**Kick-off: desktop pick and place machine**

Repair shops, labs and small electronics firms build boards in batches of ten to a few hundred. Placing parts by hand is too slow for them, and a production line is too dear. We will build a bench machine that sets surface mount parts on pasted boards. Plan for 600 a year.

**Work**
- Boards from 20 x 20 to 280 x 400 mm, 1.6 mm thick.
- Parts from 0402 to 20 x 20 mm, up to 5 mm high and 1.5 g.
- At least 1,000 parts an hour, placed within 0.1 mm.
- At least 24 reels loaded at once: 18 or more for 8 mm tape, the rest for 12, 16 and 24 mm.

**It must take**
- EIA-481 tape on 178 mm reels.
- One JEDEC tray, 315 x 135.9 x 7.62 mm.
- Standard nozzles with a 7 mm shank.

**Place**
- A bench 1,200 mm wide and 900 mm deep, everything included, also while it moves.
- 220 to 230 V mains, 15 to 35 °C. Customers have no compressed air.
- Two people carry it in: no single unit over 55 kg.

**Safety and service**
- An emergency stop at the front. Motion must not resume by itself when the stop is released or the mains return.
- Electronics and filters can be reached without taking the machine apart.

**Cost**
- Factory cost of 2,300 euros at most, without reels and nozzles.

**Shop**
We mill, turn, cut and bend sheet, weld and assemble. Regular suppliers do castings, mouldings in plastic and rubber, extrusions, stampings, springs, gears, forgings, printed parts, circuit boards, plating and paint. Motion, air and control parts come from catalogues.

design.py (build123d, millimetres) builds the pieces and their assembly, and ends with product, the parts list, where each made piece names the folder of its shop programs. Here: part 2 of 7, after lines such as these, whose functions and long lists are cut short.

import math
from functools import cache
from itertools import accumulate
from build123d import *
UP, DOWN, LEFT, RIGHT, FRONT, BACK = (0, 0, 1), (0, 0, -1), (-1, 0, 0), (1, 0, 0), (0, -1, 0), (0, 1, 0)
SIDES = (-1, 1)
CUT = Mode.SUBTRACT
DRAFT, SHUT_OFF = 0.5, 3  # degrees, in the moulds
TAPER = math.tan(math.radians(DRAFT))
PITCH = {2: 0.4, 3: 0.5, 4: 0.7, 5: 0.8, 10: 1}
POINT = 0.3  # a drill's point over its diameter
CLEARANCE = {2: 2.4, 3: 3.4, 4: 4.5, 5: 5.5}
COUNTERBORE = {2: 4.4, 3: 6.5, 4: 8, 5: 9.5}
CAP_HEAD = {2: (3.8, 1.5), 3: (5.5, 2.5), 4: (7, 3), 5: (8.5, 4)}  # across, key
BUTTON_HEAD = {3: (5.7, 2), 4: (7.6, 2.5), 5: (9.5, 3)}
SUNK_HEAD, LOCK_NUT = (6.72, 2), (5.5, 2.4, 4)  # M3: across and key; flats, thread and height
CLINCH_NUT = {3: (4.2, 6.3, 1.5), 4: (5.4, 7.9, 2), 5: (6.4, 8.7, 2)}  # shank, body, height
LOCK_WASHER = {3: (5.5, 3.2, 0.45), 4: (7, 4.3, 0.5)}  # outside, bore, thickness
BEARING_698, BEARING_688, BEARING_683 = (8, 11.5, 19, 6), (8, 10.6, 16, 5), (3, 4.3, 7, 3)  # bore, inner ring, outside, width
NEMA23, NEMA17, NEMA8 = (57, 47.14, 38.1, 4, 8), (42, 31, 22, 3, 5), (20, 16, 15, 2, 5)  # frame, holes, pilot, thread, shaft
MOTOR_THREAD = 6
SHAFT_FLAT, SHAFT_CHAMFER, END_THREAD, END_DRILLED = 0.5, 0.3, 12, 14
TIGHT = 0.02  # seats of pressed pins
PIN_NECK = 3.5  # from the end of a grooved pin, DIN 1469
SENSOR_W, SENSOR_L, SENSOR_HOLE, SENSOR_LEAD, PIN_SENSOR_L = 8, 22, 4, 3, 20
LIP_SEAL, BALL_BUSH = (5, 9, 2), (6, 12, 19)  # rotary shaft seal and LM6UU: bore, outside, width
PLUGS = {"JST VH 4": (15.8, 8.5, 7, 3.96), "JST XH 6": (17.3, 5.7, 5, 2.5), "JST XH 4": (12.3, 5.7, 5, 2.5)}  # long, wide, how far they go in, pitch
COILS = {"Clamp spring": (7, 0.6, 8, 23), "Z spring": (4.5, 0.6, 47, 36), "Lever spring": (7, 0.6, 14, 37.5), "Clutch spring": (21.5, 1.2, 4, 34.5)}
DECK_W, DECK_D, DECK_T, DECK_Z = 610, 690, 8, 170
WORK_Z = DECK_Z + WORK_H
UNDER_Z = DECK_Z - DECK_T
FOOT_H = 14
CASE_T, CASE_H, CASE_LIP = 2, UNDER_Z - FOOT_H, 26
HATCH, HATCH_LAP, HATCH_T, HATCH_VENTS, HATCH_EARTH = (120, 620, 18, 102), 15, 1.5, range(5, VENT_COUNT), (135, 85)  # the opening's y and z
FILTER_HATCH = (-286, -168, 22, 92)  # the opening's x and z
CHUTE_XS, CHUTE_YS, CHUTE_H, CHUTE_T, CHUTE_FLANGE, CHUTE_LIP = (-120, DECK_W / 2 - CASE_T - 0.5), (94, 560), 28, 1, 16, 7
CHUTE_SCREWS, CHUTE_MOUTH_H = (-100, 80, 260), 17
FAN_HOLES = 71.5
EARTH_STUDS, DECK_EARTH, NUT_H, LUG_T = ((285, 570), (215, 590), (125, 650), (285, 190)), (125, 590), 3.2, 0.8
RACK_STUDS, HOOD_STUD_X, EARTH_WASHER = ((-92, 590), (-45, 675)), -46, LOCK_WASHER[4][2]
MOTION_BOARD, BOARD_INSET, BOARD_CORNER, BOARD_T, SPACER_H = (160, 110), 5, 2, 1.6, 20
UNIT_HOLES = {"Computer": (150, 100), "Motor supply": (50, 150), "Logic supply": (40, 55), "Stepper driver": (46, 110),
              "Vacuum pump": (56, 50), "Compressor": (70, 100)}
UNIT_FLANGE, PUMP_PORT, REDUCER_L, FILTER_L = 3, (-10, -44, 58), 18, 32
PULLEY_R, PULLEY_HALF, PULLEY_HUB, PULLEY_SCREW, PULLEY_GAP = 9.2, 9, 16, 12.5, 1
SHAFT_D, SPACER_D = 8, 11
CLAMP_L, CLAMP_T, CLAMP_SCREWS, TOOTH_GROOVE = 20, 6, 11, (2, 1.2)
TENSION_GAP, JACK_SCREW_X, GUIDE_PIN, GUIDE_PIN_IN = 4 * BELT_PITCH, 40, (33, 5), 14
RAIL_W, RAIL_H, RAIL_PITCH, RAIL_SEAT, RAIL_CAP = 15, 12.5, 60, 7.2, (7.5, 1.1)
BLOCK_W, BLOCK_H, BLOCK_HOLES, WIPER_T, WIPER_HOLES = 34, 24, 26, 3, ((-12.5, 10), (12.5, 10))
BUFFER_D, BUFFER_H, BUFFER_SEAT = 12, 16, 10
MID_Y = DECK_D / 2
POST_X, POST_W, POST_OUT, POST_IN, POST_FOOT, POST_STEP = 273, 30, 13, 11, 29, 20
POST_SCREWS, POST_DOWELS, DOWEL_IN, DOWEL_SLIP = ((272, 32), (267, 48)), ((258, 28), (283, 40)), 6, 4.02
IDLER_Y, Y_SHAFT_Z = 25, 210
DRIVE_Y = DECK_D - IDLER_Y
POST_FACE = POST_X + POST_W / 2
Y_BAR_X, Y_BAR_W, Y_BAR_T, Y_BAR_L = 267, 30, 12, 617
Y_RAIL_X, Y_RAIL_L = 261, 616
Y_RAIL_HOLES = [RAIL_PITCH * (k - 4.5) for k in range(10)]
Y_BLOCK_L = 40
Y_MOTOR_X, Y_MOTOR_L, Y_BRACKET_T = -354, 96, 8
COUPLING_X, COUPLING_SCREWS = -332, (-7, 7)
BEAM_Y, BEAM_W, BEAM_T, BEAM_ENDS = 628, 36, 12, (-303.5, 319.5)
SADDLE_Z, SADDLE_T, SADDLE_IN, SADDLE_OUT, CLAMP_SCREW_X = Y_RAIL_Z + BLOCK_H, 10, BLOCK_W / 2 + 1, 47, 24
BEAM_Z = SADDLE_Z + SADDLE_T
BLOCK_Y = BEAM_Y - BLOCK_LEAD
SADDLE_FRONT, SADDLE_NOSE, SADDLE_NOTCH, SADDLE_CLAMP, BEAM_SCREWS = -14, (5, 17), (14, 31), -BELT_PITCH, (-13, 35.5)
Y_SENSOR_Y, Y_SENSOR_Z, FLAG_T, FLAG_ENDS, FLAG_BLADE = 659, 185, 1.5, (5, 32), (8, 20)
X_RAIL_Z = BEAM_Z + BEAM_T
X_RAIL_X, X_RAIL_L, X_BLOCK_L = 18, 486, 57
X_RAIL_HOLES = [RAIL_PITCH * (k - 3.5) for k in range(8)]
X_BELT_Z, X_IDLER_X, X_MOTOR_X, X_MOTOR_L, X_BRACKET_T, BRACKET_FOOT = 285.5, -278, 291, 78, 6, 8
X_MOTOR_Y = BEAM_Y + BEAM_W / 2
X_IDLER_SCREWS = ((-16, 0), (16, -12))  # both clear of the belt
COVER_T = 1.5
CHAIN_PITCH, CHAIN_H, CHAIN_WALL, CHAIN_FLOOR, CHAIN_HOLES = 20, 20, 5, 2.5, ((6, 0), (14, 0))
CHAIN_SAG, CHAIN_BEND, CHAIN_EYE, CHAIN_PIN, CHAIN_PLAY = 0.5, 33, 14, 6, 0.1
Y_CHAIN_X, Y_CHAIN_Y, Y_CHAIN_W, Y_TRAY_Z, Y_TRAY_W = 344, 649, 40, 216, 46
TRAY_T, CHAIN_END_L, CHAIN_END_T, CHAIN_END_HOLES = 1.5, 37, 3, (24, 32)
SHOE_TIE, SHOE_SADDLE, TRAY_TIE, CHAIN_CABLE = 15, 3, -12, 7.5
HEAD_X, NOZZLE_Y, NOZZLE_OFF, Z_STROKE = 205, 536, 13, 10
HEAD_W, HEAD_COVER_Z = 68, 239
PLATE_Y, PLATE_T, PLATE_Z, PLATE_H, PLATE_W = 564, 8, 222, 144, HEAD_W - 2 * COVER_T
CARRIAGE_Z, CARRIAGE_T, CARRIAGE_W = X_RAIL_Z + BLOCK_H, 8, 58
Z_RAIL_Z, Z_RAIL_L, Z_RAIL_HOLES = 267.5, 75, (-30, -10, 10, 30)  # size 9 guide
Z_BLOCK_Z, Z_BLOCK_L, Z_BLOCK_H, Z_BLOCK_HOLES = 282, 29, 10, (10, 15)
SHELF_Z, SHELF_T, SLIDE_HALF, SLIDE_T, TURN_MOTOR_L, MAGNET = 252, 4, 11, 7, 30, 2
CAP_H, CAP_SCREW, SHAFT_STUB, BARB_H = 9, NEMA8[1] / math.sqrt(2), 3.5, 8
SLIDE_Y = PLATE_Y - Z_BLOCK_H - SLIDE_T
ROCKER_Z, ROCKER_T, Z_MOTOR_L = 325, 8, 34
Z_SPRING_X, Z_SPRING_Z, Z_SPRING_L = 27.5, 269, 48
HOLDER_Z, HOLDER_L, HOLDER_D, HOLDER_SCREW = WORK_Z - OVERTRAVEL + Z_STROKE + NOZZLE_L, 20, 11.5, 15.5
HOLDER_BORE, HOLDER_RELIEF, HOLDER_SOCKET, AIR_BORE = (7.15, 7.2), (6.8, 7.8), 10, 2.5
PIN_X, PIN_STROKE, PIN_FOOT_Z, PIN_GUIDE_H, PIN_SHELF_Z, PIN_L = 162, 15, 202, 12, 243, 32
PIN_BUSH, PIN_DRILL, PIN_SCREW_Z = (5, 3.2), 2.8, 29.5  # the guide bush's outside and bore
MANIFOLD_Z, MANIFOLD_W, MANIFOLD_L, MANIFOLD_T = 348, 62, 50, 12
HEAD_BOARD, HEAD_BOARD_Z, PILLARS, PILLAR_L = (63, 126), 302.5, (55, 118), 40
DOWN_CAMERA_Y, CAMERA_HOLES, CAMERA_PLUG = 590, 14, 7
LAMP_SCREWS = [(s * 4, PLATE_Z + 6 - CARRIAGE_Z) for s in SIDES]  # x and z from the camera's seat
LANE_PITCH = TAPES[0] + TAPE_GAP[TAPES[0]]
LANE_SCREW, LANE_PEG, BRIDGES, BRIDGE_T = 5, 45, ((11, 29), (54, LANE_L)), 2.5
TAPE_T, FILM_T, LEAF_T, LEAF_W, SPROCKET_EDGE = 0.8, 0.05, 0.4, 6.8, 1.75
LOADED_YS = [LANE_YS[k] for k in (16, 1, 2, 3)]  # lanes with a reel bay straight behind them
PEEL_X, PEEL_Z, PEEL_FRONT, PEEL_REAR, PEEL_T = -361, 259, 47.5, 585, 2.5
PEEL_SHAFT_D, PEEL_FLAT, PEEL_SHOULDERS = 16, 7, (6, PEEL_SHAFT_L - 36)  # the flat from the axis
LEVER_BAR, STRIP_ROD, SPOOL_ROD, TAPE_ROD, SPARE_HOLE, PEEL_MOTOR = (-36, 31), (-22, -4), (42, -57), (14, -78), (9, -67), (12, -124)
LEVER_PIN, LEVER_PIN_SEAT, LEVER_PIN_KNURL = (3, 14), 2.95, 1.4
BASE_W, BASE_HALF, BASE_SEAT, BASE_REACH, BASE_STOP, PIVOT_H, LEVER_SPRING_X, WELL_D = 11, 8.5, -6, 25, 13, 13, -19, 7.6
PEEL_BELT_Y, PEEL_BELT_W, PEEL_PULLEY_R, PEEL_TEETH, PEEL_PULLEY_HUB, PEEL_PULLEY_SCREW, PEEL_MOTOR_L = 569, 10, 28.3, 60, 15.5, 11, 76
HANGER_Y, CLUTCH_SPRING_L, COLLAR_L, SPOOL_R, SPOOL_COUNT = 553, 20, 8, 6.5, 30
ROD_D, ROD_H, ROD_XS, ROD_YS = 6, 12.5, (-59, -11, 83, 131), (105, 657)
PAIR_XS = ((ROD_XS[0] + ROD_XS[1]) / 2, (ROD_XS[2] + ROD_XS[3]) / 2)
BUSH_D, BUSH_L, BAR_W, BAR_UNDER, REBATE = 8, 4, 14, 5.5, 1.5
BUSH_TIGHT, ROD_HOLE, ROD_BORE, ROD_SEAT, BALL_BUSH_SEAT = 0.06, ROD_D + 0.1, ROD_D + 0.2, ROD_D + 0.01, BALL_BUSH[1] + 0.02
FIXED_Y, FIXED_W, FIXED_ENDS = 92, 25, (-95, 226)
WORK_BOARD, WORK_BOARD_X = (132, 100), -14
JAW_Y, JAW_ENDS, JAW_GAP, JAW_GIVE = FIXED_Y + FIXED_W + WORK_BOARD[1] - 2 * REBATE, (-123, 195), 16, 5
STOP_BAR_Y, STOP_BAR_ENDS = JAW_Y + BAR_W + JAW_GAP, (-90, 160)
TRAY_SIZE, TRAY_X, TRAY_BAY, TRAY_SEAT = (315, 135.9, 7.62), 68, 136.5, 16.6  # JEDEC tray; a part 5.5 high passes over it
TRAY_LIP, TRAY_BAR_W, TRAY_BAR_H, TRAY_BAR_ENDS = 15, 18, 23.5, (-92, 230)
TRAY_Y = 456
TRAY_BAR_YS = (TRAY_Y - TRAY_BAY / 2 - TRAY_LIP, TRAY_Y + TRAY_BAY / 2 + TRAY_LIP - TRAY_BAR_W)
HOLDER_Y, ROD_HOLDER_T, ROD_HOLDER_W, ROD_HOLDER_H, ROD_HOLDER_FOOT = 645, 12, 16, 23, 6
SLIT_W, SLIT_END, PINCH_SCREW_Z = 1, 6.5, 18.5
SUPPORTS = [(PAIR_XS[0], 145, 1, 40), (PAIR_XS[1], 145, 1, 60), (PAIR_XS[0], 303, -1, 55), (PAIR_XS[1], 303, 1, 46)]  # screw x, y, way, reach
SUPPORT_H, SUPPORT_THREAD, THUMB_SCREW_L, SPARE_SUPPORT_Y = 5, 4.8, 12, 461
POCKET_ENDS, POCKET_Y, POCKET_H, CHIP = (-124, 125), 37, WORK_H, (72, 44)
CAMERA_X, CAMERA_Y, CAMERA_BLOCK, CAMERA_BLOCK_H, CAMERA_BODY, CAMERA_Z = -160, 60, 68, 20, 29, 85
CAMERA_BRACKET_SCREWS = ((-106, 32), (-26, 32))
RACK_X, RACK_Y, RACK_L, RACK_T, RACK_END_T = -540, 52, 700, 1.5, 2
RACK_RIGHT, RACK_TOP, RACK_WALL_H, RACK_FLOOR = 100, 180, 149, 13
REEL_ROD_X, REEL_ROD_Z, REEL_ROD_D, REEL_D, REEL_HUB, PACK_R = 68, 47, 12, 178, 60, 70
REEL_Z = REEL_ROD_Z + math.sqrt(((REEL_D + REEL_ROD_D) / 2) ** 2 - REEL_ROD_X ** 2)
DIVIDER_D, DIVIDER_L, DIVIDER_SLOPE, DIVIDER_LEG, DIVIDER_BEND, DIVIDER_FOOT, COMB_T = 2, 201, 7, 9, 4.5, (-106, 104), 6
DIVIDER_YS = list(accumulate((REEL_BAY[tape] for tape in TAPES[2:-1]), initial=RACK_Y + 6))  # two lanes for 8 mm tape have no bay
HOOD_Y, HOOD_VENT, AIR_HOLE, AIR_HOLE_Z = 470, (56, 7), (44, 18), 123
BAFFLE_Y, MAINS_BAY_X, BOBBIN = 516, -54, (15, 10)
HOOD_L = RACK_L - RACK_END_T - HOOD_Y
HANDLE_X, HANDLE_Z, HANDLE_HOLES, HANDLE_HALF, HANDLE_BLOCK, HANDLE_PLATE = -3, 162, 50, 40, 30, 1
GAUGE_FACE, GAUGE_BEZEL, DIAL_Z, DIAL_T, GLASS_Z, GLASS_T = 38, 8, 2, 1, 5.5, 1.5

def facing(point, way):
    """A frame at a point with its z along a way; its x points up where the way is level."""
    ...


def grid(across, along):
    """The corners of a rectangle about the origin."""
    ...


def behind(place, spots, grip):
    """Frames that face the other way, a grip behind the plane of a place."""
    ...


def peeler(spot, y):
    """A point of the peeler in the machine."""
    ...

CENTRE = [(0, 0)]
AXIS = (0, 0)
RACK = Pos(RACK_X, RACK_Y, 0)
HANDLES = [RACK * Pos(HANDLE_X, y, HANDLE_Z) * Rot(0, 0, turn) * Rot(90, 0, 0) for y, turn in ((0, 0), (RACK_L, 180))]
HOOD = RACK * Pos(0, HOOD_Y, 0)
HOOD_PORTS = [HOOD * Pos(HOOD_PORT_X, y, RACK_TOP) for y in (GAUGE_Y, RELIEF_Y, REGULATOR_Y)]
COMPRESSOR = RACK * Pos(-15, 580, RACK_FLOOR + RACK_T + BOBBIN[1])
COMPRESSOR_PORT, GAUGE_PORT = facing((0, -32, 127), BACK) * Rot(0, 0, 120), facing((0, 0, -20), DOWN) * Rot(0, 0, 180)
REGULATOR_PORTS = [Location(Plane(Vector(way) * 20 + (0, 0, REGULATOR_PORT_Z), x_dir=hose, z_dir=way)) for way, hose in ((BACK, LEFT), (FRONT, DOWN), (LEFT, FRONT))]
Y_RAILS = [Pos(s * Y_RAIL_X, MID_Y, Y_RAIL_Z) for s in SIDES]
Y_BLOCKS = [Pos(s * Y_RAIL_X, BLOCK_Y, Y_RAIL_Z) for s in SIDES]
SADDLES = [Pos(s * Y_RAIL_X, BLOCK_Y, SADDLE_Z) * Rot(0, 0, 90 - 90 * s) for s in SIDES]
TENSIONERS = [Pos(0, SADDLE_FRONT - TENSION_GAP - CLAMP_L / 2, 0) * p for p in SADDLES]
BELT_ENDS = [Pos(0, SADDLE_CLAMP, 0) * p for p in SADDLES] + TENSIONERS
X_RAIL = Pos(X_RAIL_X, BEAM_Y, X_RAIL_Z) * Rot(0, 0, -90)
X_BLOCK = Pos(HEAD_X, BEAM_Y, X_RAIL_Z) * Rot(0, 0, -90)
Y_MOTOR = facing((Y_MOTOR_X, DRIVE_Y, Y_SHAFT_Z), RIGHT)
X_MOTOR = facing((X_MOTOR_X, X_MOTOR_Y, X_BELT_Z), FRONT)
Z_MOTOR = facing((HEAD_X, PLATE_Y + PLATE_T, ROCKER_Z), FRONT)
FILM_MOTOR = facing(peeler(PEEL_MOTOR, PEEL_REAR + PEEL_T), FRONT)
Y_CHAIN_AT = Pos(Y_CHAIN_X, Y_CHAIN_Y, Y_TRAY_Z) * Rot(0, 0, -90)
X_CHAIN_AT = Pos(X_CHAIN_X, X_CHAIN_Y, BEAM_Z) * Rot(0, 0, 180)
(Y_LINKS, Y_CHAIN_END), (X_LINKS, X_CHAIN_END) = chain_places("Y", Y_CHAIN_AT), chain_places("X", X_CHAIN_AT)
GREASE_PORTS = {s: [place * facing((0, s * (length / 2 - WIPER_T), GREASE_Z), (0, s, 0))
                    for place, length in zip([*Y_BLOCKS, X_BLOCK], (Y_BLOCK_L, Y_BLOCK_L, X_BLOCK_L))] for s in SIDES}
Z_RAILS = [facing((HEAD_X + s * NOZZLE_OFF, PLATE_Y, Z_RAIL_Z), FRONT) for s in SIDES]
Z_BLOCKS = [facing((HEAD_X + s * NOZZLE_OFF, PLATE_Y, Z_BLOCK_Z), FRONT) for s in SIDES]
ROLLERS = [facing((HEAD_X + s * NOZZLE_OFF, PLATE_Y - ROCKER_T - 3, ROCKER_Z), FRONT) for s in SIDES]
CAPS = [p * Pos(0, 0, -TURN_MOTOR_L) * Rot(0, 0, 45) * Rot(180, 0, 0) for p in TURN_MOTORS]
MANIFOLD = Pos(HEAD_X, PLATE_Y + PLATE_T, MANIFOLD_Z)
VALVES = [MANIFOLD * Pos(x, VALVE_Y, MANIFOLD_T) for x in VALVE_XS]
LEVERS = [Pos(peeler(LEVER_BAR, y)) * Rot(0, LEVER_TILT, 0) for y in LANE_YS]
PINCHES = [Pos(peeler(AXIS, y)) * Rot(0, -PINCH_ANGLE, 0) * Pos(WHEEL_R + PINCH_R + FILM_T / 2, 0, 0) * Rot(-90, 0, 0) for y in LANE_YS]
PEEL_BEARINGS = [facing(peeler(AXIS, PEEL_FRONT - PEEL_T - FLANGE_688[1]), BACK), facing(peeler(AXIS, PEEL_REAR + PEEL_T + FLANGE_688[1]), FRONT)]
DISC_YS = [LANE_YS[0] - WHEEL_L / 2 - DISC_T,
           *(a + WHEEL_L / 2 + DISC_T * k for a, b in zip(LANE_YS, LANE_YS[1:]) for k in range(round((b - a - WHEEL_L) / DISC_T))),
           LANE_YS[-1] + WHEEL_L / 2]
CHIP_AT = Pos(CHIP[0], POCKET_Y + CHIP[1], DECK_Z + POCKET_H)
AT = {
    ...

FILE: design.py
    "Clutch collar": [facing(peeler(AXIS, DISC_YS[0] - CLUTCH_SPRING_L - COLLAR_L), BACK)],
    "Peel pulley": [facing(peeler(AXIS, PEEL_BELT_Y), FRONT)],
    "Peel belt": [Pos(peeler(AXIS, PEEL_BELT_Y))],
    "Peel motor": [FILM_MOTOR],
    "Peel motor shaft": [FILM_MOTOR],
    "Lever base": LEVERS,
    "Peel lever": LEVERS,
    "Lever spring": [p * Pos(LEVER_SPRING_X, 0, BASE_SEAT) for p in LEVERS],
    "Pinch wheel": PINCHES,
    "Lever pin": [*(p * facing((0, LEVER_PIN[1] / 2, PIVOT_H), FRONT) for p in LEVERS), *(p * Pos(0, 0, -LEVER_PIN[1] / 2) for p in PINCHES)],  # pivots, then axles
    # Deck fittings
    "Fixed bar": [Pos(0, FIXED_Y, DECK_Z)],
    "Moving bar": [Pos(0, JAW_Y, DECK_Z)],
    "Stop bar": [Pos(0, STOP_BAR_Y, DECK_Z)],
    "Front tray bar": [Pos(0, TRAY_BAR_YS[0], DECK_Z)],
    "Rear tray bar": [Pos(0, TRAY_BAR_YS[1], DECK_Z)],
    "Ball bush": [facing((x, JAW_Y, DECK_Z + ROD_H), BACK) for x in ROD_XS],
    "Bar bush": [facing((x, y, DECK_Z + ROD_H), way) for y, way in ((STOP_BAR_Y, BACK), (TRAY_BAR_YS[0], BACK), (TRAY_BAR_YS[1] + TRAY_BAR_W, FRONT)) for x in ROD_XS],
    "Rod clamp": [Pos(x, y + TRAY_BAR_W / 2, DECK_Z + ROD_H - ROD_D / 2) for y in TRAY_BAR_YS for x in PAIR_XS],
    "Clamp rod": [facing((x, ROD_YS[0], DECK_Z + ROD_H), BACK) for x in ROD_XS],
    "Clamp spring": [facing((x, JAW_Y + BAR_W, DECK_Z + ROD_H), BACK) for x in PAIR_XS],
    "Rod holder": [Pos(x, HOLDER_Y, DECK_Z) for x in ROD_XS],
    "Support arm": [Pos(x + way * reach, y, DECK_Z) * Rot(0, 0, 90 + 90 * way) for x, y, way, reach in SUPPORTS],
    "Support post": [Pos(x + way * reach, y, DECK_Z + SUPPORT_H) for x, y, way, reach in SUPPORTS],
    "Thumb screw": [Pos(x, y, DECK_Z + SUPPORT_H) for x, y, _, _ in SUPPORTS],
    "Pocket block": [Pos(0, POCKET_Y, DECK_Z)],
    "Calibration chip": [CHIP_AT * Pos(0, 0, -1)],
    "Chip cover": [CHIP_AT],
    "Camera block": [Pos(CAMERA_X, CAMERA_Y, DECK_Z)],
    "Ring light": [Pos(CAMERA_X, CAMERA_Y, DECK_Z)],
    "Camera window": [Pos(CAMERA_X, CAMERA_Y, DECK_Z)],
    "Camera bracket": [Pos(CAMERA_X, CAMERA_Y - CAMERA_BODY / 2, UNDER_Z)],
    "Up camera": [Pos(CAMERA_X, CAMERA_Y, CAMERA_Z)],
    # Reel rack
    "Rack front plate": [RACK],
    "Rack rear plate": [RACK * Pos(0, RACK_L - RACK_END_T, 0)],
    "Rack wall": [RACK * Pos(0, RACK_END_T, 0)],
    "Rack floor": [RACK * Pos(0, RACK_END_T, 0)],
    "Rack partition": [RACK * Pos(0, HOOD_Y, 0)],
    "Mains baffle": [RACK * Pos(0, BAFFLE_Y, 0)],
    "Reel rod": [RACK * facing((s * REEL_ROD_X, RACK_END_T, REEL_ROD_Z), BACK) for s in SIDES],
    "Divider": [Pos(RACK_X + DIVIDER_FOOT[0], y, DIVIDER_FOOT[1]) for y in DIVIDER_YS],
    "Divider comb": [RACK * Pos(RACK_RIGHT - RACK_T, RACK_END_T + 1, RACK_WALL_H)],
    "Rack handle": HANDLES,
    "Rack handle grip": HANDLES,
    "Pump hood": [HOOD],
    "Compressor": [COMPRESSOR],
    "Air tee": [COMPRESSOR * COMPRESSOR_PORT],
    "Air elbow": [*(HOOD_PORTS[2] * port for port in REGULATOR_PORTS), HOOD_PORTS[0] * GAUGE_PORT],
    "Pressure gauge": HOOD_PORTS[:1],
    "Gauge dial": [HOOD_PORTS[0] * Pos(0, 0, DIAL_Z)],
    "Gauge glass": [HOOD_PORTS[0] * Pos(0, 0, GLASS_Z)],
    "Gauge nut": behind(HOOD_PORTS[0], CENTRE, RACK_T),
    "Relief valve": HOOD_PORTS[1:2],
    "Regulator": HOOD_PORTS[2:],
    "Regulator knob": HOOD_PORTS[2:],
    "Regulator nut": HOOD_PORTS[2:],
    # The work
    "Tape reel": [Pos(RACK_X, y, REEL_Z) for y in LOADED_YS],
    "Carrier tape": [Pos(RACK_X, y, REEL_Z) for y in LOADED_YS],
    "Cover film": [Pos(peeler(AXIS, y)) for y in LOADED_YS],
    "Work board": [Pos(WORK_BOARD_X, (FIXED_Y + FIXED_W + JAW_Y) / 2, WORK_Z - BOARD_T)],
    "IC tray": [Pos(TRAY_X, TRAY_Y, DECK_Z + TRAY_SEAT)],
}
MOTION_BOARD_HOLES = grid(MOTION_BOARD[0] - 2 * BOARD_INSET, MOTION_BOARD[1] - 2 * BOARD_INSET)
AT["Vacuum filter"] = [pump * facing(PUMP_PORT, FRONT) for pump in AT["Vacuum pump"]]
AT["Rubber bobbin"] = [COMPRESSOR * Pos(x, y, -BOBBIN[1]) for x, y in grid(*UNIT_HOLES["Compressor"])]
AT["Board spacer"] = [AT["Motion board"][0] * Pos(x, y, -SPACER_H) for x, y in MOTION_BOARD_HOLES]


def fastener_size(code):
    """Diameter and length."""
    return [*map(int, code.split()[1].lstrip("M").split("x")), 0][:2]


def grub(place, z, reach):
    """A set screw across the axis of a place, its top at a reach from that axis."""
    return place * Pos(reach, 0, z) * Rot(0, 90, 0)


def at_corners(spots):
    """Spots of the deck's front right corner, mirrored to all four."""
    return [(s * x, MID_Y + e * (MID_Y - y)) for s in SIDES for e in SIDES for x, y in spots]


def motor_screws(place, frame, grip):
    return [place * Pos(x, y, grip) for x, y in grid(frame[1], frame[1])]


def wiper_screws(place, length):
    return [place * facing((x, s * (length / 2 - 2), z), (0, s, 0)) for s in SIDES for x, z in WIPER_HOLES]


def unit_screws(unit, grip):
    return [p for place in AT[unit] for p in behind(place, grid(*UNIT_HOLES[unit]), grip)]


def flange_screws(unit):
    return [place * Pos(x, y, UNIT_FLANGE) for place in AT[unit] for x, y in grid(*UNIT_HOLES[unit])]


ON_FLAT = SHAFT_D / 2 - SHAFT_FLAT + 5  # the top of an M4x5 set screw on a shaft's flat

# Each set of fasteners: its standard part, and a frame under each head that points the way it comes from
FIX = {
    # Base
    "deck": ("ISO4762 M5x10", [*(Pos(s * x, y, DECK_Z - 5.2) for y, xs in ((15, (92, 295)), (DECK_D - 15, (150, 295))) for x in xs for s in SIDES),
                               *(Pos(x, MID_Y + y, DECK_Z - 5.2) for x, y in grid(584, 230))]),
    "feet": ("ISO4762 M5x12", [p * facing((0, 0, FOOT_H - 6), DOWN) for p in AT["Foot"]]),
    "chute": ("ISO7380 M4x8", [facing((x, y + s * 10, UNDER_Z - CHUTE_T), DOWN) for s, y in zip(SIDES, CHUTE_YS) for x in CHUTE_SCREWS]),
    "units": ("ISO7380 M4x6", [p for unit in ("Computer", "Motor supply", "Logic supply") for p in unit_screws(unit, CASE_T)]),
    "flanged units": ("ISO7380 M4x8", flange_screws("Stepper driver") + flange_screws("Vacuum pump")),
    "board spacers": ("ISO7380 M3x8", [q for p in AT["Board spacer"] for q in behind(p, CENTRE, CASE_T)]),
    "motion board": ("ISO7380 M3x8", [p * Pos(0, 0, SPACER_H + BOARD_T) for p in AT["Board spacer"]]),
    "fan": ("ISO7380 M4x8", behind(AT["Fan"][0], grid(FAN_HOLES, FAN_HOLES), CASE_T)),
    **{name: ("ISO7380 M3x8", [p * Pos(0, s * 20, UNIT_FLANGE) for s in SIDES]) for name, p in zip(("inlet", "rack inlet"), AT["Mains inlet"])},
    "earth studs": ("STUD M4x12", [Pos(x, y, FOOT_H) for x, y in EARTH_STUDS]),
    "hatch": ("ISO7380 M4x6", [AT["Service hatch"][0] * facing((HATCH_T, y, z), RIGHT) for z in (HATCH[2] - HATCH_LAP / 2, HATCH[3] + HATCH_LAP / 2)
                               for y in (HATCH[0] - HATCH_LAP / 2, sum(HATCH[:2]) / 2, HATCH[1] + HATCH_LAP / 2)]),
    "hatch stud": ("STUD M4x12", [AT["Service hatch"][0] * facing((HATCH_T, *HATCH_EARTH), LEFT)]),
    "filter hatch": ("ISO7380 M4x8", [AT["Filter hatch"][0] * facing((x + i * HATCH_LAP / 2, HATCH_T, z + j * HATCH_LAP / 2), BACK)
                                      for i, x in zip(SIDES, FILTER_HATCH[:2]) for j, z in zip(SIDES, FILTER_HATCH[2:])]),
    # The deck's earth lug lies on a serrated washer, on a spot that is masked when the deck is anodised
    "deck earth": ("ISO7380 M4x8", [facing((*DECK_EARTH, UNDER_Z - EARTH_WASHER - LUG_T), DOWN)]),
    "deck earth washers": ("LOCK M4", [facing((*DECK_EARTH, UNDER_Z), DOWN)]),
    # Y axis
    "posts": ("ISO4762 M5x16", [facing((x, y, UNDER_Z), DOWN) for x, y in at_corners(POST_SCREWS)]),
    "post dowels": ("ISO2338 4x12", [Pos(x, y, DECK_Z - DOWEL_IN) for x, y in at_corners(POST_DOWELS)]),
    "y bars": ("ISO4762 M5x16", [p * Pos(x, y, Y_BAR_T - 5.4) for p in AT["Y bar"] for x, y in grid(16, 600)]),
    "y rails": ("ISO4762 M4x16", [r * Pos(0, y, RAIL_SEAT) for r in Y_RAILS for y in Y_RAIL_HOLES]),
    "y wipers": ("ISO4762 M2x5", [p for b in Y_BLOCKS for p in wiper_screws(b, Y_BLOCK_L)]),
    "grease plugs": ("ISO4026 M4x5", GREASE_PORTS[1]),
    **{f"{name} end": ("ISO7380 M5x10", behind(p, CENTRE, 0)) for name, p in zip(("left idler", "right idler", "x idler"), AT["Idler shaft"])},
    **{f"{name} pulley": ("ISO4026 M4x5", [grub(p, PULLEY_SCREW, ON_FLAT)])
       for name, p in zip(("left idler", "right idler", "left drive", "right drive", "x idler", "x motor", "peel motor"), AT["Pulley"])},
    "coupling": ("ISO4026 M4x5", [grub(AT["Coupling"][0], z, ON_FLAT) for z in COUPLING_SCREWS]),
    "y motor": ("ISO4762 M4x12", motor_screws(Y_MOTOR, NEMA23, Y_BRACKET_T)),
    "y motor plate": ("ISO4762 M4x12", [facing((Y_MOTOR_X + 6.2, DRIVE_Y + POST_OUT + Y_BRACKET_T / 2, Y_SHAFT_Z + s * 10), LEFT) for s in SIDES]),
    "y motor bracket": ("ISO4762 M4x16", [facing((-POST_X + x, DRIVE_Y + POST_OUT + Y_BRACKET_T, Y_SHAFT_Z - 24 + z), BACK) for x, z in grid(16, 14)]),
    "y tray": ("ISO7380 M4x8", [facing((POST_X + s * 8, MID_Y + e * (MID_Y - IDLER_Y + POST_OUT + TRAY_T), Y_TRAY_Z - 19), (0, e, 0)) for e in SIDES for s in SIDES]),
    "y chain": ("ISO10642 M3x10", [Y_CHAIN_AT * Pos(x, y, CHAIN_FLOOR) for x, y in CHAIN_HOLES]),
    **{name: ("ISO4762 M3x12", [p * Pos(0, 0, SENSOR_W)]) for name, p in zip(("y sensor", "x sensor", "pin sensor"), AT["Proximity sensor"] + AT["Pin sensor"])},
    # Gantry
    "saddles": ("ISO4762 M4x10", [p * Pos(s * BLOCK_HOLES / 2, 0, 5.5) for p in SADDLES for s in SIDES]),
    "y belt clamps": ("ISO4762 M4x16", [p * Pos(CLAMP_SCREW_X, s * CLAMP_SCREWS / 2, 3.5) for p in BELT_ENDS for s in SIDES]),
    "jack screws": ("ISO4762 M4x40", [facing((p * Pos(JACK_SCREW_X, 0, 0)).position - (0, CLAMP_L / 2, 0), FRONT) for p in TENSIONERS]),
    # One nut locks each jack screw in its saddle, and one squeezes the tensioner against the screw's head
    "jack nuts": ("ISO4032 M4", [facing((s * (Y_RAIL_X + JACK_SCREW_X), BLOCK_Y + SADDLE_FRONT - gap, SADDLE_Z), FRONT) for s in SIDES for gap in (0, TENSION_GAP - NUT_H)]),
    # The tensioner slides on a pin, which takes the belt's moment off the jack screw
    "guide pins": ("ISO2338 6x45", [facing((s * (Y_RAIL_X + GUIDE_PIN[0]), BLOCK_Y + SADDLE_FRONT + GUIDE_PIN_IN, SADDLE_Z + GUIDE_PIN[1]), FRONT) for s in SIDES]),
    "home flag": ("ISO7380 M3x8", [AT["Home flag"][0] * facing((-FLAG_T, y - s * 4.5, SADDLE_T / 2), LEFT) for s, y in zip(SIDES, FLAG_ENDS)]),
    "beam": ("ISO4762 M5x16", [Pos(s * (Y_RAIL_X + x), BEAM_Y + e * 11, X_RAIL_Z - 5.2) for s in SIDES for x in BEAM_SCREWS for e in SIDES]),
    "x rail": ("ISO4762 M4x16", [X_RAIL * Pos(0, y, RAIL_SEAT) for y in X_RAIL_HOLES]),
    "x wipers": ("ISO4762 M2x5", wiper_screws(X_BLOCK, X_BLOCK_L)),
    "x buffers": ("ISO4762 M4x20", [p * Pos(0, 0, BUFFER_SEAT) for p in AT["Buffer"]]),
    "x idler bracket": ("ISO4762 M4x16", [Pos(X_IDLER_X + x, BEAM_Y + y, X_RAIL_Z + BRACKET_FOOT) for x, y in X_IDLER_SCREWS]),
    "x motor bracket": ("ISO4762 M4x16", [Pos(X_MOTOR_X + x, BEAM_Y - 4, X_RAIL_Z + BRACKET_FOOT) for x in (-8, 12)]),
    "x motor": ("ISO4762 M4x10", motor_screws(X_MOTOR, NEMA23, X_BRACKET_T)),
    "idler cover": ("ISO7380 M3x6", [facing((BEAM_ENDS[0] - COVER_T, BEAM_Y + s * 3.5, BEAM_Z + 5), LEFT) for s in SIDES]),
    "drive cover": ("ISO7380 M3x6", [facing((BEAM_ENDS[1] + COVER_T, BEAM_Y + y, BEAM_Z + 6), RIGHT) for y in (-12, 3)]),
    "y chain bracket": ("ISO7380 M3x8", [facing((BEAM_ENDS[1] + TRAY_T, X_MOTOR_Y - X_BRACKET_T / 2, X_BELT_Z + s * 15), RIGHT) for s in SIDES]),
    "y chain end": ("ISO7380 M3x10", [Y_CHAIN_END * facing((x, Y_CHAIN_W / 2 + CHAIN_END_T + TRAY_T, 4), BACK) for x in CHAIN_END_HOLES]),
    "x tray": ("ISO7380 M4x8", [facing((x, BEAM_Y + 11, BEAM_Z - TRAY_T), DOWN) for x in (-220, -110, 0, 110, 220)]),
    "x chain": ("ISO10642 M3x10", [X_CHAIN_AT * Pos(x, y, CHAIN_FLOOR) for x, y in CHAIN_HOLES]),
    # Head
    "carriage": ("ISO4762 M4x12", [Pos(HEAD_X + x, BEAM_Y + y, CARRIAGE_Z + CARRIAGE_T) for x, y in grid(BLOCK_HOLES, BLOCK_HOLES)]),
    "x belt clamp": ("ISO4762 M3x10", [Pos(HEAD_X, BEAM_Y + s * 12.5, CARRIAGE_Z + CARRIAGE_T + 3) for s in SIDES]),
    "down camera": ("ISO4762 M3x12", [Pos(HEAD_X + s * CAMERA_HOLES / 2, DOWN_CAMERA_Y, CARRIAGE_Z + CARRIAGE_T) for s in SIDES]),
    "camera lamp": ("ISO4762 M3x12", [facing((HEAD_X + x, PLATE_Y, CARRIAGE_Z + z), FRONT) for x, z in LAMP_SCREWS]),
    "x chain bracket": ("ISO7380 M3x8", [facing((HEAD_X + x, BEAM_Y + BLOCK_W / 2 + TRAY_T, CARRIAGE_Z + CARRIAGE_T / 2), BACK) for x in (-22, 22)]),
    "x chain end": ("ISO7380 M3x10", [X_CHAIN_END * Pos(x, 0, CHAIN_H / 2 + CHAIN_END_T + TRAY_T) for x in CHAIN_END_HOLES]),
    "head plate": ("ISO4762 M4x12", [facing((HEAD_X + x, PLATE_Y + 4.2, CARRIAGE_Z + CARRIAGE_T / 2), FRONT) for x in (-24, 0, 24)]),
    "z rails": ("ISO4762 M3x8", [r * Pos(x, 0, 3) for r in Z_RAILS for x in Z_RAIL_HOLES]),
    "upper z stops": ("ISO2338 3x14", [facing((HEAD_X + s * 20.5, PLATE_Y + PLATE_T - 1, Z_BLOCK_Z + Z_BLOCK_L / 2 + 1.5), FRONT) for s in SIDES]),
    "lower z stops": ("ISO2338 3x14", [facing((HEAD_X + s * 20.5, PLATE_Y + PLATE_T - 1, Z_BLOCK_Z - Z_BLOCK_L / 2 - 1.5 - Z_STROKE), FRONT) for s in SIDES]),
    "spring anchors": ("DIN1469 3x24", [facing((HEAD_X + s * Z_SPRING_X, PLATE_Y + PLATE_T - 1, Z_SPRING_Z + Z_SPRING_L + 1.5), FRONT) for s in SIDES]),
    "z motor": ("ISO4762 M3x8", motor_screws(Z_MOTOR, NEMA17, PLATE_T - 4)),
    "rocker": ("ISO4026 M3x4", [grub(AT["Rocker"][0], ROCKER_T / 2, 6)]),
    "rollers": ("ISO4762 M3x10", [p * Pos(0, 0, BEARING_683[3]) for p in ROLLERS]),
    **{f"slide {k}": ("ISO4762 M3x6", [b * Pos(x, y, Z_BLOCK_H + 3.5) for x, y in grid(*Z_BLOCK_HOLES)]) for k, b in enumerate(Z_BLOCKS, 1)},
    **{f"slide anchor {k}": ("DIN1469 3x12", [facing((HEAD_X + s * (NOZZLE_OFF + 6), SLIDE_Y + SLIDE_T / 2, Z_SPRING_Z - 1.5), (s, 0, 0))]) for k, s in enumerate(SIDES, 1)},
    **{f"nozzle motor {k}": ("ISO4762 M2x8", motor_screws(p, NEMA8, SHELF_T)) for k, p in enumerate(AT["Nozzle motor"], 1)},
    **{f"vacuum cap {k}": ("ISO4762 M2x12", [p * Pos(s * CAP_SCREW, 0, CAP_H) for s in SIDES]) for k, p in enumerate(CAPS, 1)},
    **{f"nozzle holder {k}": ("ISO4026 M3x4", [p * facing((0, -6, HOLDER_SCREW), FRONT)]) for k, p in enumerate(AT["Nozzle holder"], 1)},
    "pin bracket": ("ISO4762 M3x16", [facing((PIN_X + 1, PLATE_Y + PLATE_T / 2, z), LEFT) for z in (251, 264)]),
    "pin collar": ("ISO4026 M3x3", [AT["Drag pin"][0] * facing((0, -4.5, PIN_SCREW_Z), FRONT)]),
    "manifold": ("ISO4762 M3x12", [facing((HEAD_X + s * 4, PLATE_Y + 3.2, MANIFOLD_Z + MANIFOLD_T / 2), FRONT) for s in SIDES]),
    "valves": ("ISO4762 M2x12", [p * Pos(s * 3, 0, 8) for p in VALVES for s in SIDES]),
    "gallery plugs": ("ISO4026 M3x4", [MANIFOLD * facing((s * MANIFOLD_W / 2, 9, MANIFOLD_T / 2), (s, 0, 0)) for s in SIDES]),  # with thread sealant
    "head board": ("ISO7380 M3x6", [p * Pos(0, 0, PILLAR_L + BOARD_T) for p in AT["Board pillar"]]),
    "head cover side": ("ISO7380 M3x6", [facing((HEAD_X + HEAD_W / 2, PLATE_Y + PLATE_T / 2, z), RIGHT) for z in (326, 343)]),
    "head cover rear": ("ISO7380 M3x6", [facing((HEAD_X + s * 16, BEAM_Y + BLOCK_W / 2 + TRAY_T, 328), BACK) for s in SIDES]),
    # Lanes and peeler
    "lanes": ("ISO7380 M3x8", [p * Pos(LANE_SCREW, 0, LEAF_T) for p in AT["Tape leaf spring"]]),
    "peeler front": ("ISO7380 M4x10", [facing((-POST_FACE - PEEL_T, y, DECK_Z + 15), LEFT) for y in (20, 31)]),
    "peeler rear": ("ISO7380 M4x8", [Pos(-294.5, PEEL_REAR + y, DECK_Z + PEEL_T) for y in (14, 25)]),
    "peeler front bars": ("ISO7380 M5x10", [facing(peeler(spot, PEEL_FRONT - PEEL_T), FRONT) for spot in (LEVER_BAR, TAPE_ROD)]),
    "peeler rear bar": ("ISO7380 M5x10", [facing(peeler(TAPE_ROD, PEEL_REAR + PEEL_T), BACK)]),
    "peeler front rods": ("ISO7380 M4x10", [facing(peeler(spot, PEEL_FRONT - PEEL_T), FRONT) for spot in (STRIP_ROD, SPOOL_ROD)]),
    "peeler rear rod": ("ISO7380 M4x10", [facing(peeler(SPOOL_ROD, PEEL_REAR + PEEL_T), BACK)]),
    "hanger": ("ISO7380 M4x10", [facing(peeler(STRIP_ROD, HANGER_Y + PEEL_T), BACK)]),
    "spool collars": ("ISO4026 M3x4", [grub(p, COLLAR_L / 2, ROD_D / 2 + 4) for p in AT["Spool collar"]]),
    "peel shaft ends": ("ISO7380 M5x10", [q for p in PEEL_BEARINGS for q in behind(p, CENTRE, 0)]),
    "clutch collar": ("ISO4026 M4x5", [grub(AT["Clutch collar"][0], COLLAR_L / 2, PEEL_FLAT + 5)]),
    "peel pulley": ("ISO4026 M4x5", [grub(AT["Peel pulley"][0], PEEL_PULLEY_SCREW, ON_FLAT)]),
    "peel motor": ("ISO7380 M4x8", motor_screws(FILM_MOTOR, NEMA23, PEEL_T)),
    "lever bases": ("ISO7380 M3x8", [p * facing((0, 0, -BASE_HALF), DOWN) for p in LEVERS]),
    # Deck fittings
    "fixed bar": ("ISO4762 M4x20", [Pos(x, FIXED_Y + 9, WORK_Z - 7) for x in (-30, 65, 160)]),
    "rod holders": ("ISO4762 M4x12", [p * Pos(s * 13, ROD_HOLDER_T / 2, ROD_HOLDER_FOOT) for p in AT["Rod holder"] for s in SIDES]),
    "rods": ("ISO4762 M3x12", [p * facing((ROD_HOLDER_W / 2 - 3.2, ROD_HOLDER_T / 2, PINCH_SCREW_Z), RIGHT) for p in AT["Rod holder"]]),
    "jaw guides": ("ISO4762 M4x30", [facing((x, JAW_Y + 7 + 30, DECK_Z + ROD_H), BACK) for x in PAIR_XS]),
    "jaw stop": ("ISO2338 4x20", [facing((sum(PAIR_XS) / 2, JAW_Y + BAR_W + JAW_GIVE + 20, DECK_Z + ROD_H), FRONT)]),
    "stop bar": ("ISO4026 M4x5", [Pos(x, STOP_BAR_Y + (BUSH_L + BAR_W) / 2, DECK_Z + ROD_H + ROD_D / 2 + 5) for x in ROD_XS[::3]]),  # they bear on the two outer rods
    **{name: ("ISO4762 M4x16", [Pos(x, y + TRAY_BAR_W / 2, DECK_Z + TRAY_BAR_H - 4.5) for x in PAIR_XS]) for name, y in zip(("front tray bar", "rear tray bar"), TRAY_BAR_YS)},
    "pocket block": ("ISO4762 M4x60", [facing((x, POCKET_Y + 4.2, DECK_Z + 12), FRONT) for x in (-40, 100)]),
    "chip cover": ("ISO7380 M3x6", [CHIP_AT * Pos(0, -13, 1)]),
    "camera block": ("ISO4762 M3x20", [Pos(CAMERA_X + x, CAMERA_Y + y, DECK_Z + 15) for x, y in grid(56, 56)]),
    "camera bracket": ("ISO7380 M4x12", [Pos(x, y, DECK_Z) for x, y in CAMERA_BRACKET_SCREWS]),
    "up camera": ("ISO7380 M3x6", [facing((CAMERA_X + x, CAMERA_Y - CAMERA_BODY / 2 - CASE_T, CAMERA_Z + z), FRONT) for x, z in grid(CAMERA_HOLES, CAMERA_HOLES)]),
    # Reel rack
    "reel rods": ("ISO7380 M5x10", [RACK * facing((s * REEL_ROD_X, y, REEL_ROD_Z), way) for y, way in ((0, FRONT), (HOOD_Y + RACK_T, BACK)) for s in SIDES]),
    "comb": ("ISO7380 M4x6", [facing((RACK_X + RACK_RIGHT, DIVIDER_YS[k] + LANE_PITCH / 2, RACK_WALL_H - 8), RIGHT) for k in (1, 13, 23)]),
    "handles": ("ISO7380 M4x6", [q for p in AT["Rack handle"] for q in behind(p, [(s * HANDLE_HOLES / 2, 0) for s in SIDES], RACK_END_T)]),
    "compressor": ("ISO7380 M4x6", unit_screws("Compressor", BOBBIN[1] + RACK_T)),
    "rack studs": ("STUD M4x12", [RACK * Pos(x, y, RACK_FLOOR) for x, y in RACK_STUDS]),
    "hood stud": ("STUD M4x12", [HOOD * facing((HOOD_STUD_X, HOOD_L, HANDLE_Z), FRONT)]),
    "hood": ("ISO7380 M4x8", [RACK * facing((HANDLE_X + s * 55, RACK_L, HANDLE_Z), BACK) for s in SIDES]),
}
# Clinch nuts, each a grip below its screw's head
for _set, _size, _grip in (("deck", 5, DECK_T - 5.2 + CASE_T), ("feet", 5, 6 + CASE_T), ("flanged units", 4, UNIT_FLANGE + CASE_T),
                           ("inlet", 3, UNIT_FLANGE + CASE_T), ("rack inlet", 3, UNIT_FLANGE + RACK_END_T), ("camera bracket", 4, DECK_T + CASE_T),
                           ("head cover rear", 3, TRAY_T + COVER_T), ("hood", 4, RACK_END_T + RACK_T), ("hatch", 4, HATCH_T + CASE_T),
                           ("filter hatch", 4, HATCH_T + CASE_T)):
    FIX[f"{_set} nuts"] = (f"CLINCH M{_size}", [q for p in FIX[_set][1] for q in behind(p, CENTRE, _grip)])
# The ends of the energy chains are bolted through, with lock nuts
for _set, _grip in (("y chain", CHAIN_FLOOR), ("x chain", CHAIN_FLOOR), ("y chain end", CHAIN_END_T - CHAIN_PLAY), ("x chain end", CHAIN_END_T)):
    FIX[f"{_set} nuts"] = ("ISO10511 M3", [q for p in FIX[_set][1] for q in behind(p, CENTRE, TRAY_T + _grip)])
# Screws with a short grip that a motor or the gantry shakes stand on serrated lock washers
LOCKED = {"frame": ("y motor plate", "peel motor", "peeler rear", "compressor", "hood", "filter hatch"),
          "y axis": ("idler cover", "drive cover", "y chain bracket", "x tray", "home flag"),
          "x axis": ("x chain bracket", "head cover side", "head cover rear")}
WASHERS = {name: f"{name} washers" for names in LOCKED.values() for name in names}
for _set, _washers in WASHERS.items():
    FIX[_washers] = (f"LOCK M{fastener_size(FIX[_set][0])[0]}", FIX[_set][1])

# The earth studs are self-clinching, their heads flush in the sheet. One nut presses a serrated washer into a spot masked from the powder, and a second holds the lugs
for _set, _sheet in (("earth studs", CASE_T), ("hatch stud", HATCH_T), ("rack studs", RACK_T), ("hood stud", RACK_T)):
    FIX[f"{_set} washers"] = ("LOCK M4", [p * Pos(0, 0, _sheet) for p in FIX[_set][1]])
    for _nuts, _z in (("nuts", _sheet + EARTH_WASHER), ("lug nuts", _sheet + EARTH_WASHER + NUT_H + LUG_T)):
        FIX[f"{_set} {_nuts}"] = ("ISO4032 M4", [p * Pos(0, 0, _z) for p in FIX[_set][1]])


# ======================================================================== features
def outline(corners):
    """A face through corners (u, v), or (u, v, radius) where they are rounded."""
    face = Face(Wire.make_polygon([c[:2] for c in corners]))
    face = face if face.normal_at().Z > 0 else Face(Wire.make_polygon([c[:2] for c in corners[::-1]]))
    for u, v, radius in (c for c in corners if len(c) > 2):
        face = face.fillet_2d(radius, [face.vertices().sort_by_distance((u, v, 0))[0]])
    return face


def folded(path, t):
    """The section of bent sheet that lies to the left of a path; bends have the path's radius, or one thickness inside."""
    ways = [(Vector(b[:2]) - Vector(a[:2])).normalized() for a, b in zip(path, path[1:])]
    near, far = [], []
    for corner, before, after in zip(path, [ways[0], *ways], [*ways, ways[-1]]):
        mitre = Vector(-before.Y - after.Y, before.X + after.X) * (t / (1 + before.dot(after)))
        near.append(corner[:2])
        far.append((corner[0] + mitre.X, corner[1] + mitre.Y))
        if abs(turn := before.cross(after).Z) > 1e-6:
            radius = corner[2] if len(corner) > 2 else 2 * t if turn > 0 else t
            near[-1] += (radius,)
            far[-1] += (radius - math.copysign(t, turn),)
    return outline(near + far[::-1])


def wrapped(wheels, closed=False):
    """A taut line round wheels (u, v, radius); a positive radius turns it left."""
    runs = []
    for (u0, v0, r0), (u1, v1, r1) in zip(wheels, wheels[1:] + wheels[:closed]):
        angle = math.atan2(v1 - v0, u1 - u0) - math.asin((r1 - r0) / math.hypot(u1 - u0, v1 - v0))
        right = Vector(math.sin(angle), -math.cos(angle))
        runs.append(Edge.make_line(Vector(u0, v0) + right * r0, Vector(u1, v1) + right * r1))
    return runs, [Edge.make_tangent_arc(a @ 1, a % 1, b @ 0) for a, b in zip(runs, runs[1:] + runs[:closed])]


def strand(wheels, t):
    """The section of a tape that lies to the left of a taut line."""
    (near, near_arcs), (far, far_arcs) = wrapped(wheels), wrapped([(u, v, r - t) for u, v, r in wheels])
    return Face(Wire([*near, *near_arcs, *far, *far_arcs, Edge.make_line(near[0] @ 0, far[0] @ 0), Edge.make_line(near[-1] @ 1, far[-1] @ 1)]))


def prism(axis, section, start, end, mode=Mode.ADD):
    """Extrudes a section along x (drawn in y, z), along y (drawn in x, z) or along z."""
    plane, way = {"x": (Plane.YZ, RIGHT), "y": (Plane.XZ, BACK), "z": (Plane.XY, UP)}[axis]
    extrude(Pos(Vector(way) * start) * plane.location * section, amount=end - start, dir=way, mode=mode)


def drafted(section, half, mode=Mode.ADD):
    """Extrudes a section (x, z) both ways from a mould's parting at y = 0; a window widens."""
    face = Plane.XZ.location * section
    for side in (face, -face):
        extrude(side, amount=half, taper=-DRAFT if mode == CUT else DRAFT, mode=mode)


def wedge(half, z, low, high, *root):
    """A section about the z axis that is twice half wide at z, and narrows from low to high by the draft; root: the radius at its narrow end."""
    wide, narrow = ((half - (v - z) * math.copysign(TAPER, high - low), v) for v in (low, high))
    side = [wide, (*narrow, *root)]
    return outline(side + [(-u, *rest) for u, *rest in side[::-1]])


def lozenge(middle, reach, tip):
    """A face round a circle and two smaller ones, at a reach either way along x."""
    runs, arcs = wrapped([(-reach, 0, tip), (0, 0, middle), (reach, 0, tip), (0, 0, middle)], closed=True)
    return Face(Wire(runs + arcs))


def rect(u0, u1, v0, v1, radius=0):
    return outline([(u, v, radius)[:3 if radius else 2] for u, v in ((u0, v0), (u1, v0), (u1, v1), (u0, v1))])


def block(x0, x1, y0, y1, z0, z1, mode=Mode.ADD):
    with Locations(((x0 + x1) / 2, (y0 + y1) / 2, (z0 + z1) / 2)):
        Box(abs(x1 - x0), abs(y1 - y0), abs(z1 - z0), mode=mode)


def rod(d, start, end, mode=Mode.ADD, axis="z", at=CENTRE):
    """Round bosses or bores along an axis."""
    middle = (start + end) / 2
    with Locations(*[{"x": (middle, u, v), "y": (u, middle, v), "z": (u, v, middle)}[axis] for u, v in at]):
        Cylinder(d / 2, abs(end - start), rotation={"x": (0, 90, 0), "y": (90, 0, 0), "z": (0, 0, 0)}[axis], mode=mode)


def turned(profile, mode=Mode.ADD):
    """Revolves a profile (radius, z) about z."""
    add(Solid.revolve(Plane.XZ * outline(profile), 360, Axis.Z), mode=mode)


def hexagon(flats):
    return outline([(flats / math.sqrt(3) * math.cos(k * math.pi / 3), flats / math.sqrt(3) * math.sin(k * math.pi / 3)) for k in range(6)])


def drilled(piece, sets, bore):
    """Bores a piece under sets of fasteners; bore(d, length) gives the diameter, top and bottom from the head's seat."""
    own = AT[piece][0].inverse()
    for name in sets:
        code, places = FIX[name]
        d, top, bottom = bore(*fastener_size(code))
        with Locations(*[own * place for place in places]):
            rod(d, bottom, top, CUT)


def clearance_holes(piece, *sets):
    drilled(piece, sets, lambda d, length: (CLEARANCE[d], 0, -length))


def counterbored_holes(piece, *sets, deeper=0):
    clearance_holes(piece, *sets)
    drilled(piece, sets, lambda d, length: (COUNTERBORE[d], 12, -deeper))


def drill(d, depth):
    """A blind hole down from z = 0, with its point."""
    turned([(0, 0), (d / 2, 0), (d / 2, -depth), (0, -depth - POINT * d)], CUT)


def tapped_holes(piece, *sets, past=1.5):
    """Threads that run a length past the screws' tips, in cores drilled two pitches deeper."""
    own = AT[piece][0].inverse()
    for code, places in map(FIX.get, sets):
        d, length = fastener_size(code)
        with Locations(*[own * place for place in places]):
            rod(d, 0, -length - past, CUT)
            drill(d - PITCH[d], length + past + 2 * PITCH[d])


def set_screw_holes(piece, *sets):
    drilled(piece, sets, lambda d, length: (d, 5, -length - 1.5))


def pin_holes(piece, *sets, past=1):
    drilled(piece, sets, lambda d, length: (d - TIGHT, length + past, -past))


def clinch_holes(piece, *sets):
    drilled(piece, [f"{name} nuts" for name in sets], lambda d, length: (CLINCH_NUT[d][0], 0.5, -2.5))


def tie_slots(place, bundles):
    """Slots for the ties of bundles that lie side by side at the end of an energy chain."""
    with Locations(place), GridLocations(1, 2 * CHAIN_CABLE, 1, bundles + 1):
        Box(5, 3, CHAIN_H, mode=CUT)


def local(piece, place):
    """Where a place of the machine lies in a piece."""
    return (AT[piece][0].inverse() * place).position


# ======================================================================== standard and bought parts
@cache
def make_fastener(code):
    standard, (d, length) = code.split()[0], fastener_size(code)
    tip = [(0, -length), (0.38 * d, -length), (d / 2, 0.12 * d - length), (d / 2, 0)]
    with BuildPart() as part:
        if standard == "ISO4762":
            head, key = CAP_HEAD[d]
            turned([*tip, (head / 2, 0), (head / 2, 0.9 * d), (0.45 * head, d), (0, d)])
            prism("z", hexagon(key), 0.45 * d, d, CUT)
        elif standard == "ISO7380":
            head, key = BUTTON_HEAD[d]
            turned([*tip, (head / 2, 0), (head / 2, 0.1 * d), (0.33 * head, 0.55 * d, 0.4 * d), (0, 0.55 * d)])
            prism("z", hexagon(key), 0.2 * d, d, CUT)
        elif standard == "ISO10642":
            head, key = SUNK_HEAD
            turned([*tip[:-1], (d / 2, (d - head) / 2), (head / 2, 0), (0, 0)])
            prism("z", hexagon(key), -0.4 * d, 0, CUT)
        elif standard == "ISO4026":
            turned([*tip, (0, 0)])
            prism("z", hexagon(d / 2), -d / 2, 0, CUT)
        elif standard == "ISO2338":
            rod(d, 0, length)
            chamfer(part.edges().filter_by(GeomType.CIRCLE), 0.1 * d)
        elif standard == "DIN1469":
            add(make_fastener(code.replace(standard, "ISO2338")))
            with Locations((0, 0, length - PIN_NECK)):
                Torus(d / 2, d / 4, mode=CUT)
        elif standard == "STUD":
            rod(d, 0, length)
            chamfer(part.edges().sort_by(Axis.Z)[-1], 0.12 * d)
        elif standard == "ISO4032":
            add(make_panel_nut(d, 1.75 * d, NUT_H))
        elif standard == "ISO10511":
            flats, threaded, height = LOCK_NUT
            add(make_panel_nut(d, flats, threaded))
            add(make_ring(flats - 0.5, d, threaded, height))
        elif standard == "LOCK":
            outside, bore, t = LOCK_WASHER[d]
            add(make_ring(outside, bore, 0, t))
        else:
            shank, body, height = CLINCH_NUT[d]
            turned([(d / 2, -0.9), (shank / 2, -0.9), (shank / 2, 0), (body / 2, 0), (body / 2, height), (d / 2, height)])
    return part.part


def make_ring(outside, bore, start, end):
    """Spacers, bushes, bearing rings, and the envelope of a coil spring."""
    with BuildPart() as part:
        rod(outside, start, end)
        rod(bore, start, end, CUT)
    return part.part


def make_o_ring(bore, cord):
    with BuildPart() as part:
        Torus((bore + cord) / 2, cord / 2)
    return part.part


def make_shaft_seal():  # its lip faces the air, which presses it onto the shaft
    shaft, seat, width = LIP_SEAL[0] / 2, (LIP_SEAL[1] + BUSH_TIGHT) / 2, LIP_SEAL[2]
    with BuildPart() as part:
        turned([(seat, 0), (seat, width), (shaft + 0.3, width), (shaft, 0.8), (shaft, 0.3), (shaft + 0.4, 0.3), (shaft + 0.7, 1.4), (seat - 0.6, 1.4), (seat - 0.6, 0)])
    return part.part


def coil(piece, length):
    outside, wire, *_ = COILS[piece]
    return make_ring(outside, outside - 2 * wire, 0, length)


def make_inner_ring(bearing):
    return make_ring(bearing[1], bearing[0], 0, bearing[3])


def make_outer_ring(bearing, flange=None):
    with BuildPart() as part:
        rod(bearing[2], 0, bearing[3])
        if flange:
            rod(flange[0], 0, flange[1])
        rod(bearing[1] + 0.1, 0, bearing[3], CUT)
    return part.part


def make_panel_nut(d, flats, height):
    with BuildPart() as part:
        prism("z", hexagon(flats), 0, height)
        rod(d, 0, height, CUT)
    return part.part


def make_motor(frame, length, encoder=0, hollow=False, sockets=()):
    """A stepper's case behind its face: end bells, stator, encoder cap and the sockets in its side."""
    side, holes, pilot, thread, shaft = frame
    half, bell = side / 2, side / 6

    def octagon(corner):
        return outline([(a * u, a * v) for a in SIDES for u, v in ((half, corner - half), (half, half - corner), (half - corner, half), (corner - half, half))])

    with BuildPart() as part:
        prism("z", octagon(side / 10), -length, 0)
        prism("z", rect(-half, half, -half, half, side / 14), -bell, 0)
        prism("z", rect(-half, half, -half, half, side / 14), encoder - length, encoder - length + bell)
        rod(pilot, 0, 1.6)
        rod(thread, -MOTOR_THREAD, 0, CUT, at=grid(holes, holes))
        rod(shaft + 0.1, -length if hollow else -20, 2, CUT)
        for kind, mouth in sockets:
            long, wide, deep, pitch = PLUGS[kind]
            with Locations(facing(mouth, RIGHT if mouth[0] > 0 else LEFT)):
                Box(wide + 0.4, long + 0.4, 2 * deep, mode=CUT)
                socket_pins(kind, deep, pitch)
    return part.part


def make_motor_shaft(d, length):
    with BuildPart() as part:
        rod(d, -20, length)
        block(d / 2 - SHAFT_FLAT, d, -d, d, 3, length, CUT)
    return part.part


def make_nozzle_motor():
    with BuildPart() as part:
        add(make_motor(NEMA8, TURN_MOTOR_L, hollow=True))
        rod(NEMA8[3], -TURN_MOTOR_L, MOTOR_THREAD - TURN_MOTOR_L, CUT, at=grid(NEMA8[1], NEMA8[1])[::3])
    return part.part


def make_nozzle_motor_shaft():
    d, end, screw = NEMA8[4], SHELF_Z - HOLDER_Z - HOLDER_L + HOLDER_SOCKET, SHELF_Z - HOLDER_Z - HOLDER_SCREW
    with BuildPart() as part:
        add(make_ring(d, AIR_BORE, -TURN_MOTOR_L - SHAFT_STUB, end))
        block(d / 2 - SHAFT_FLAT, d, -d, d, screw - 2.5, screw + 2.5, CUT)
    return part.part
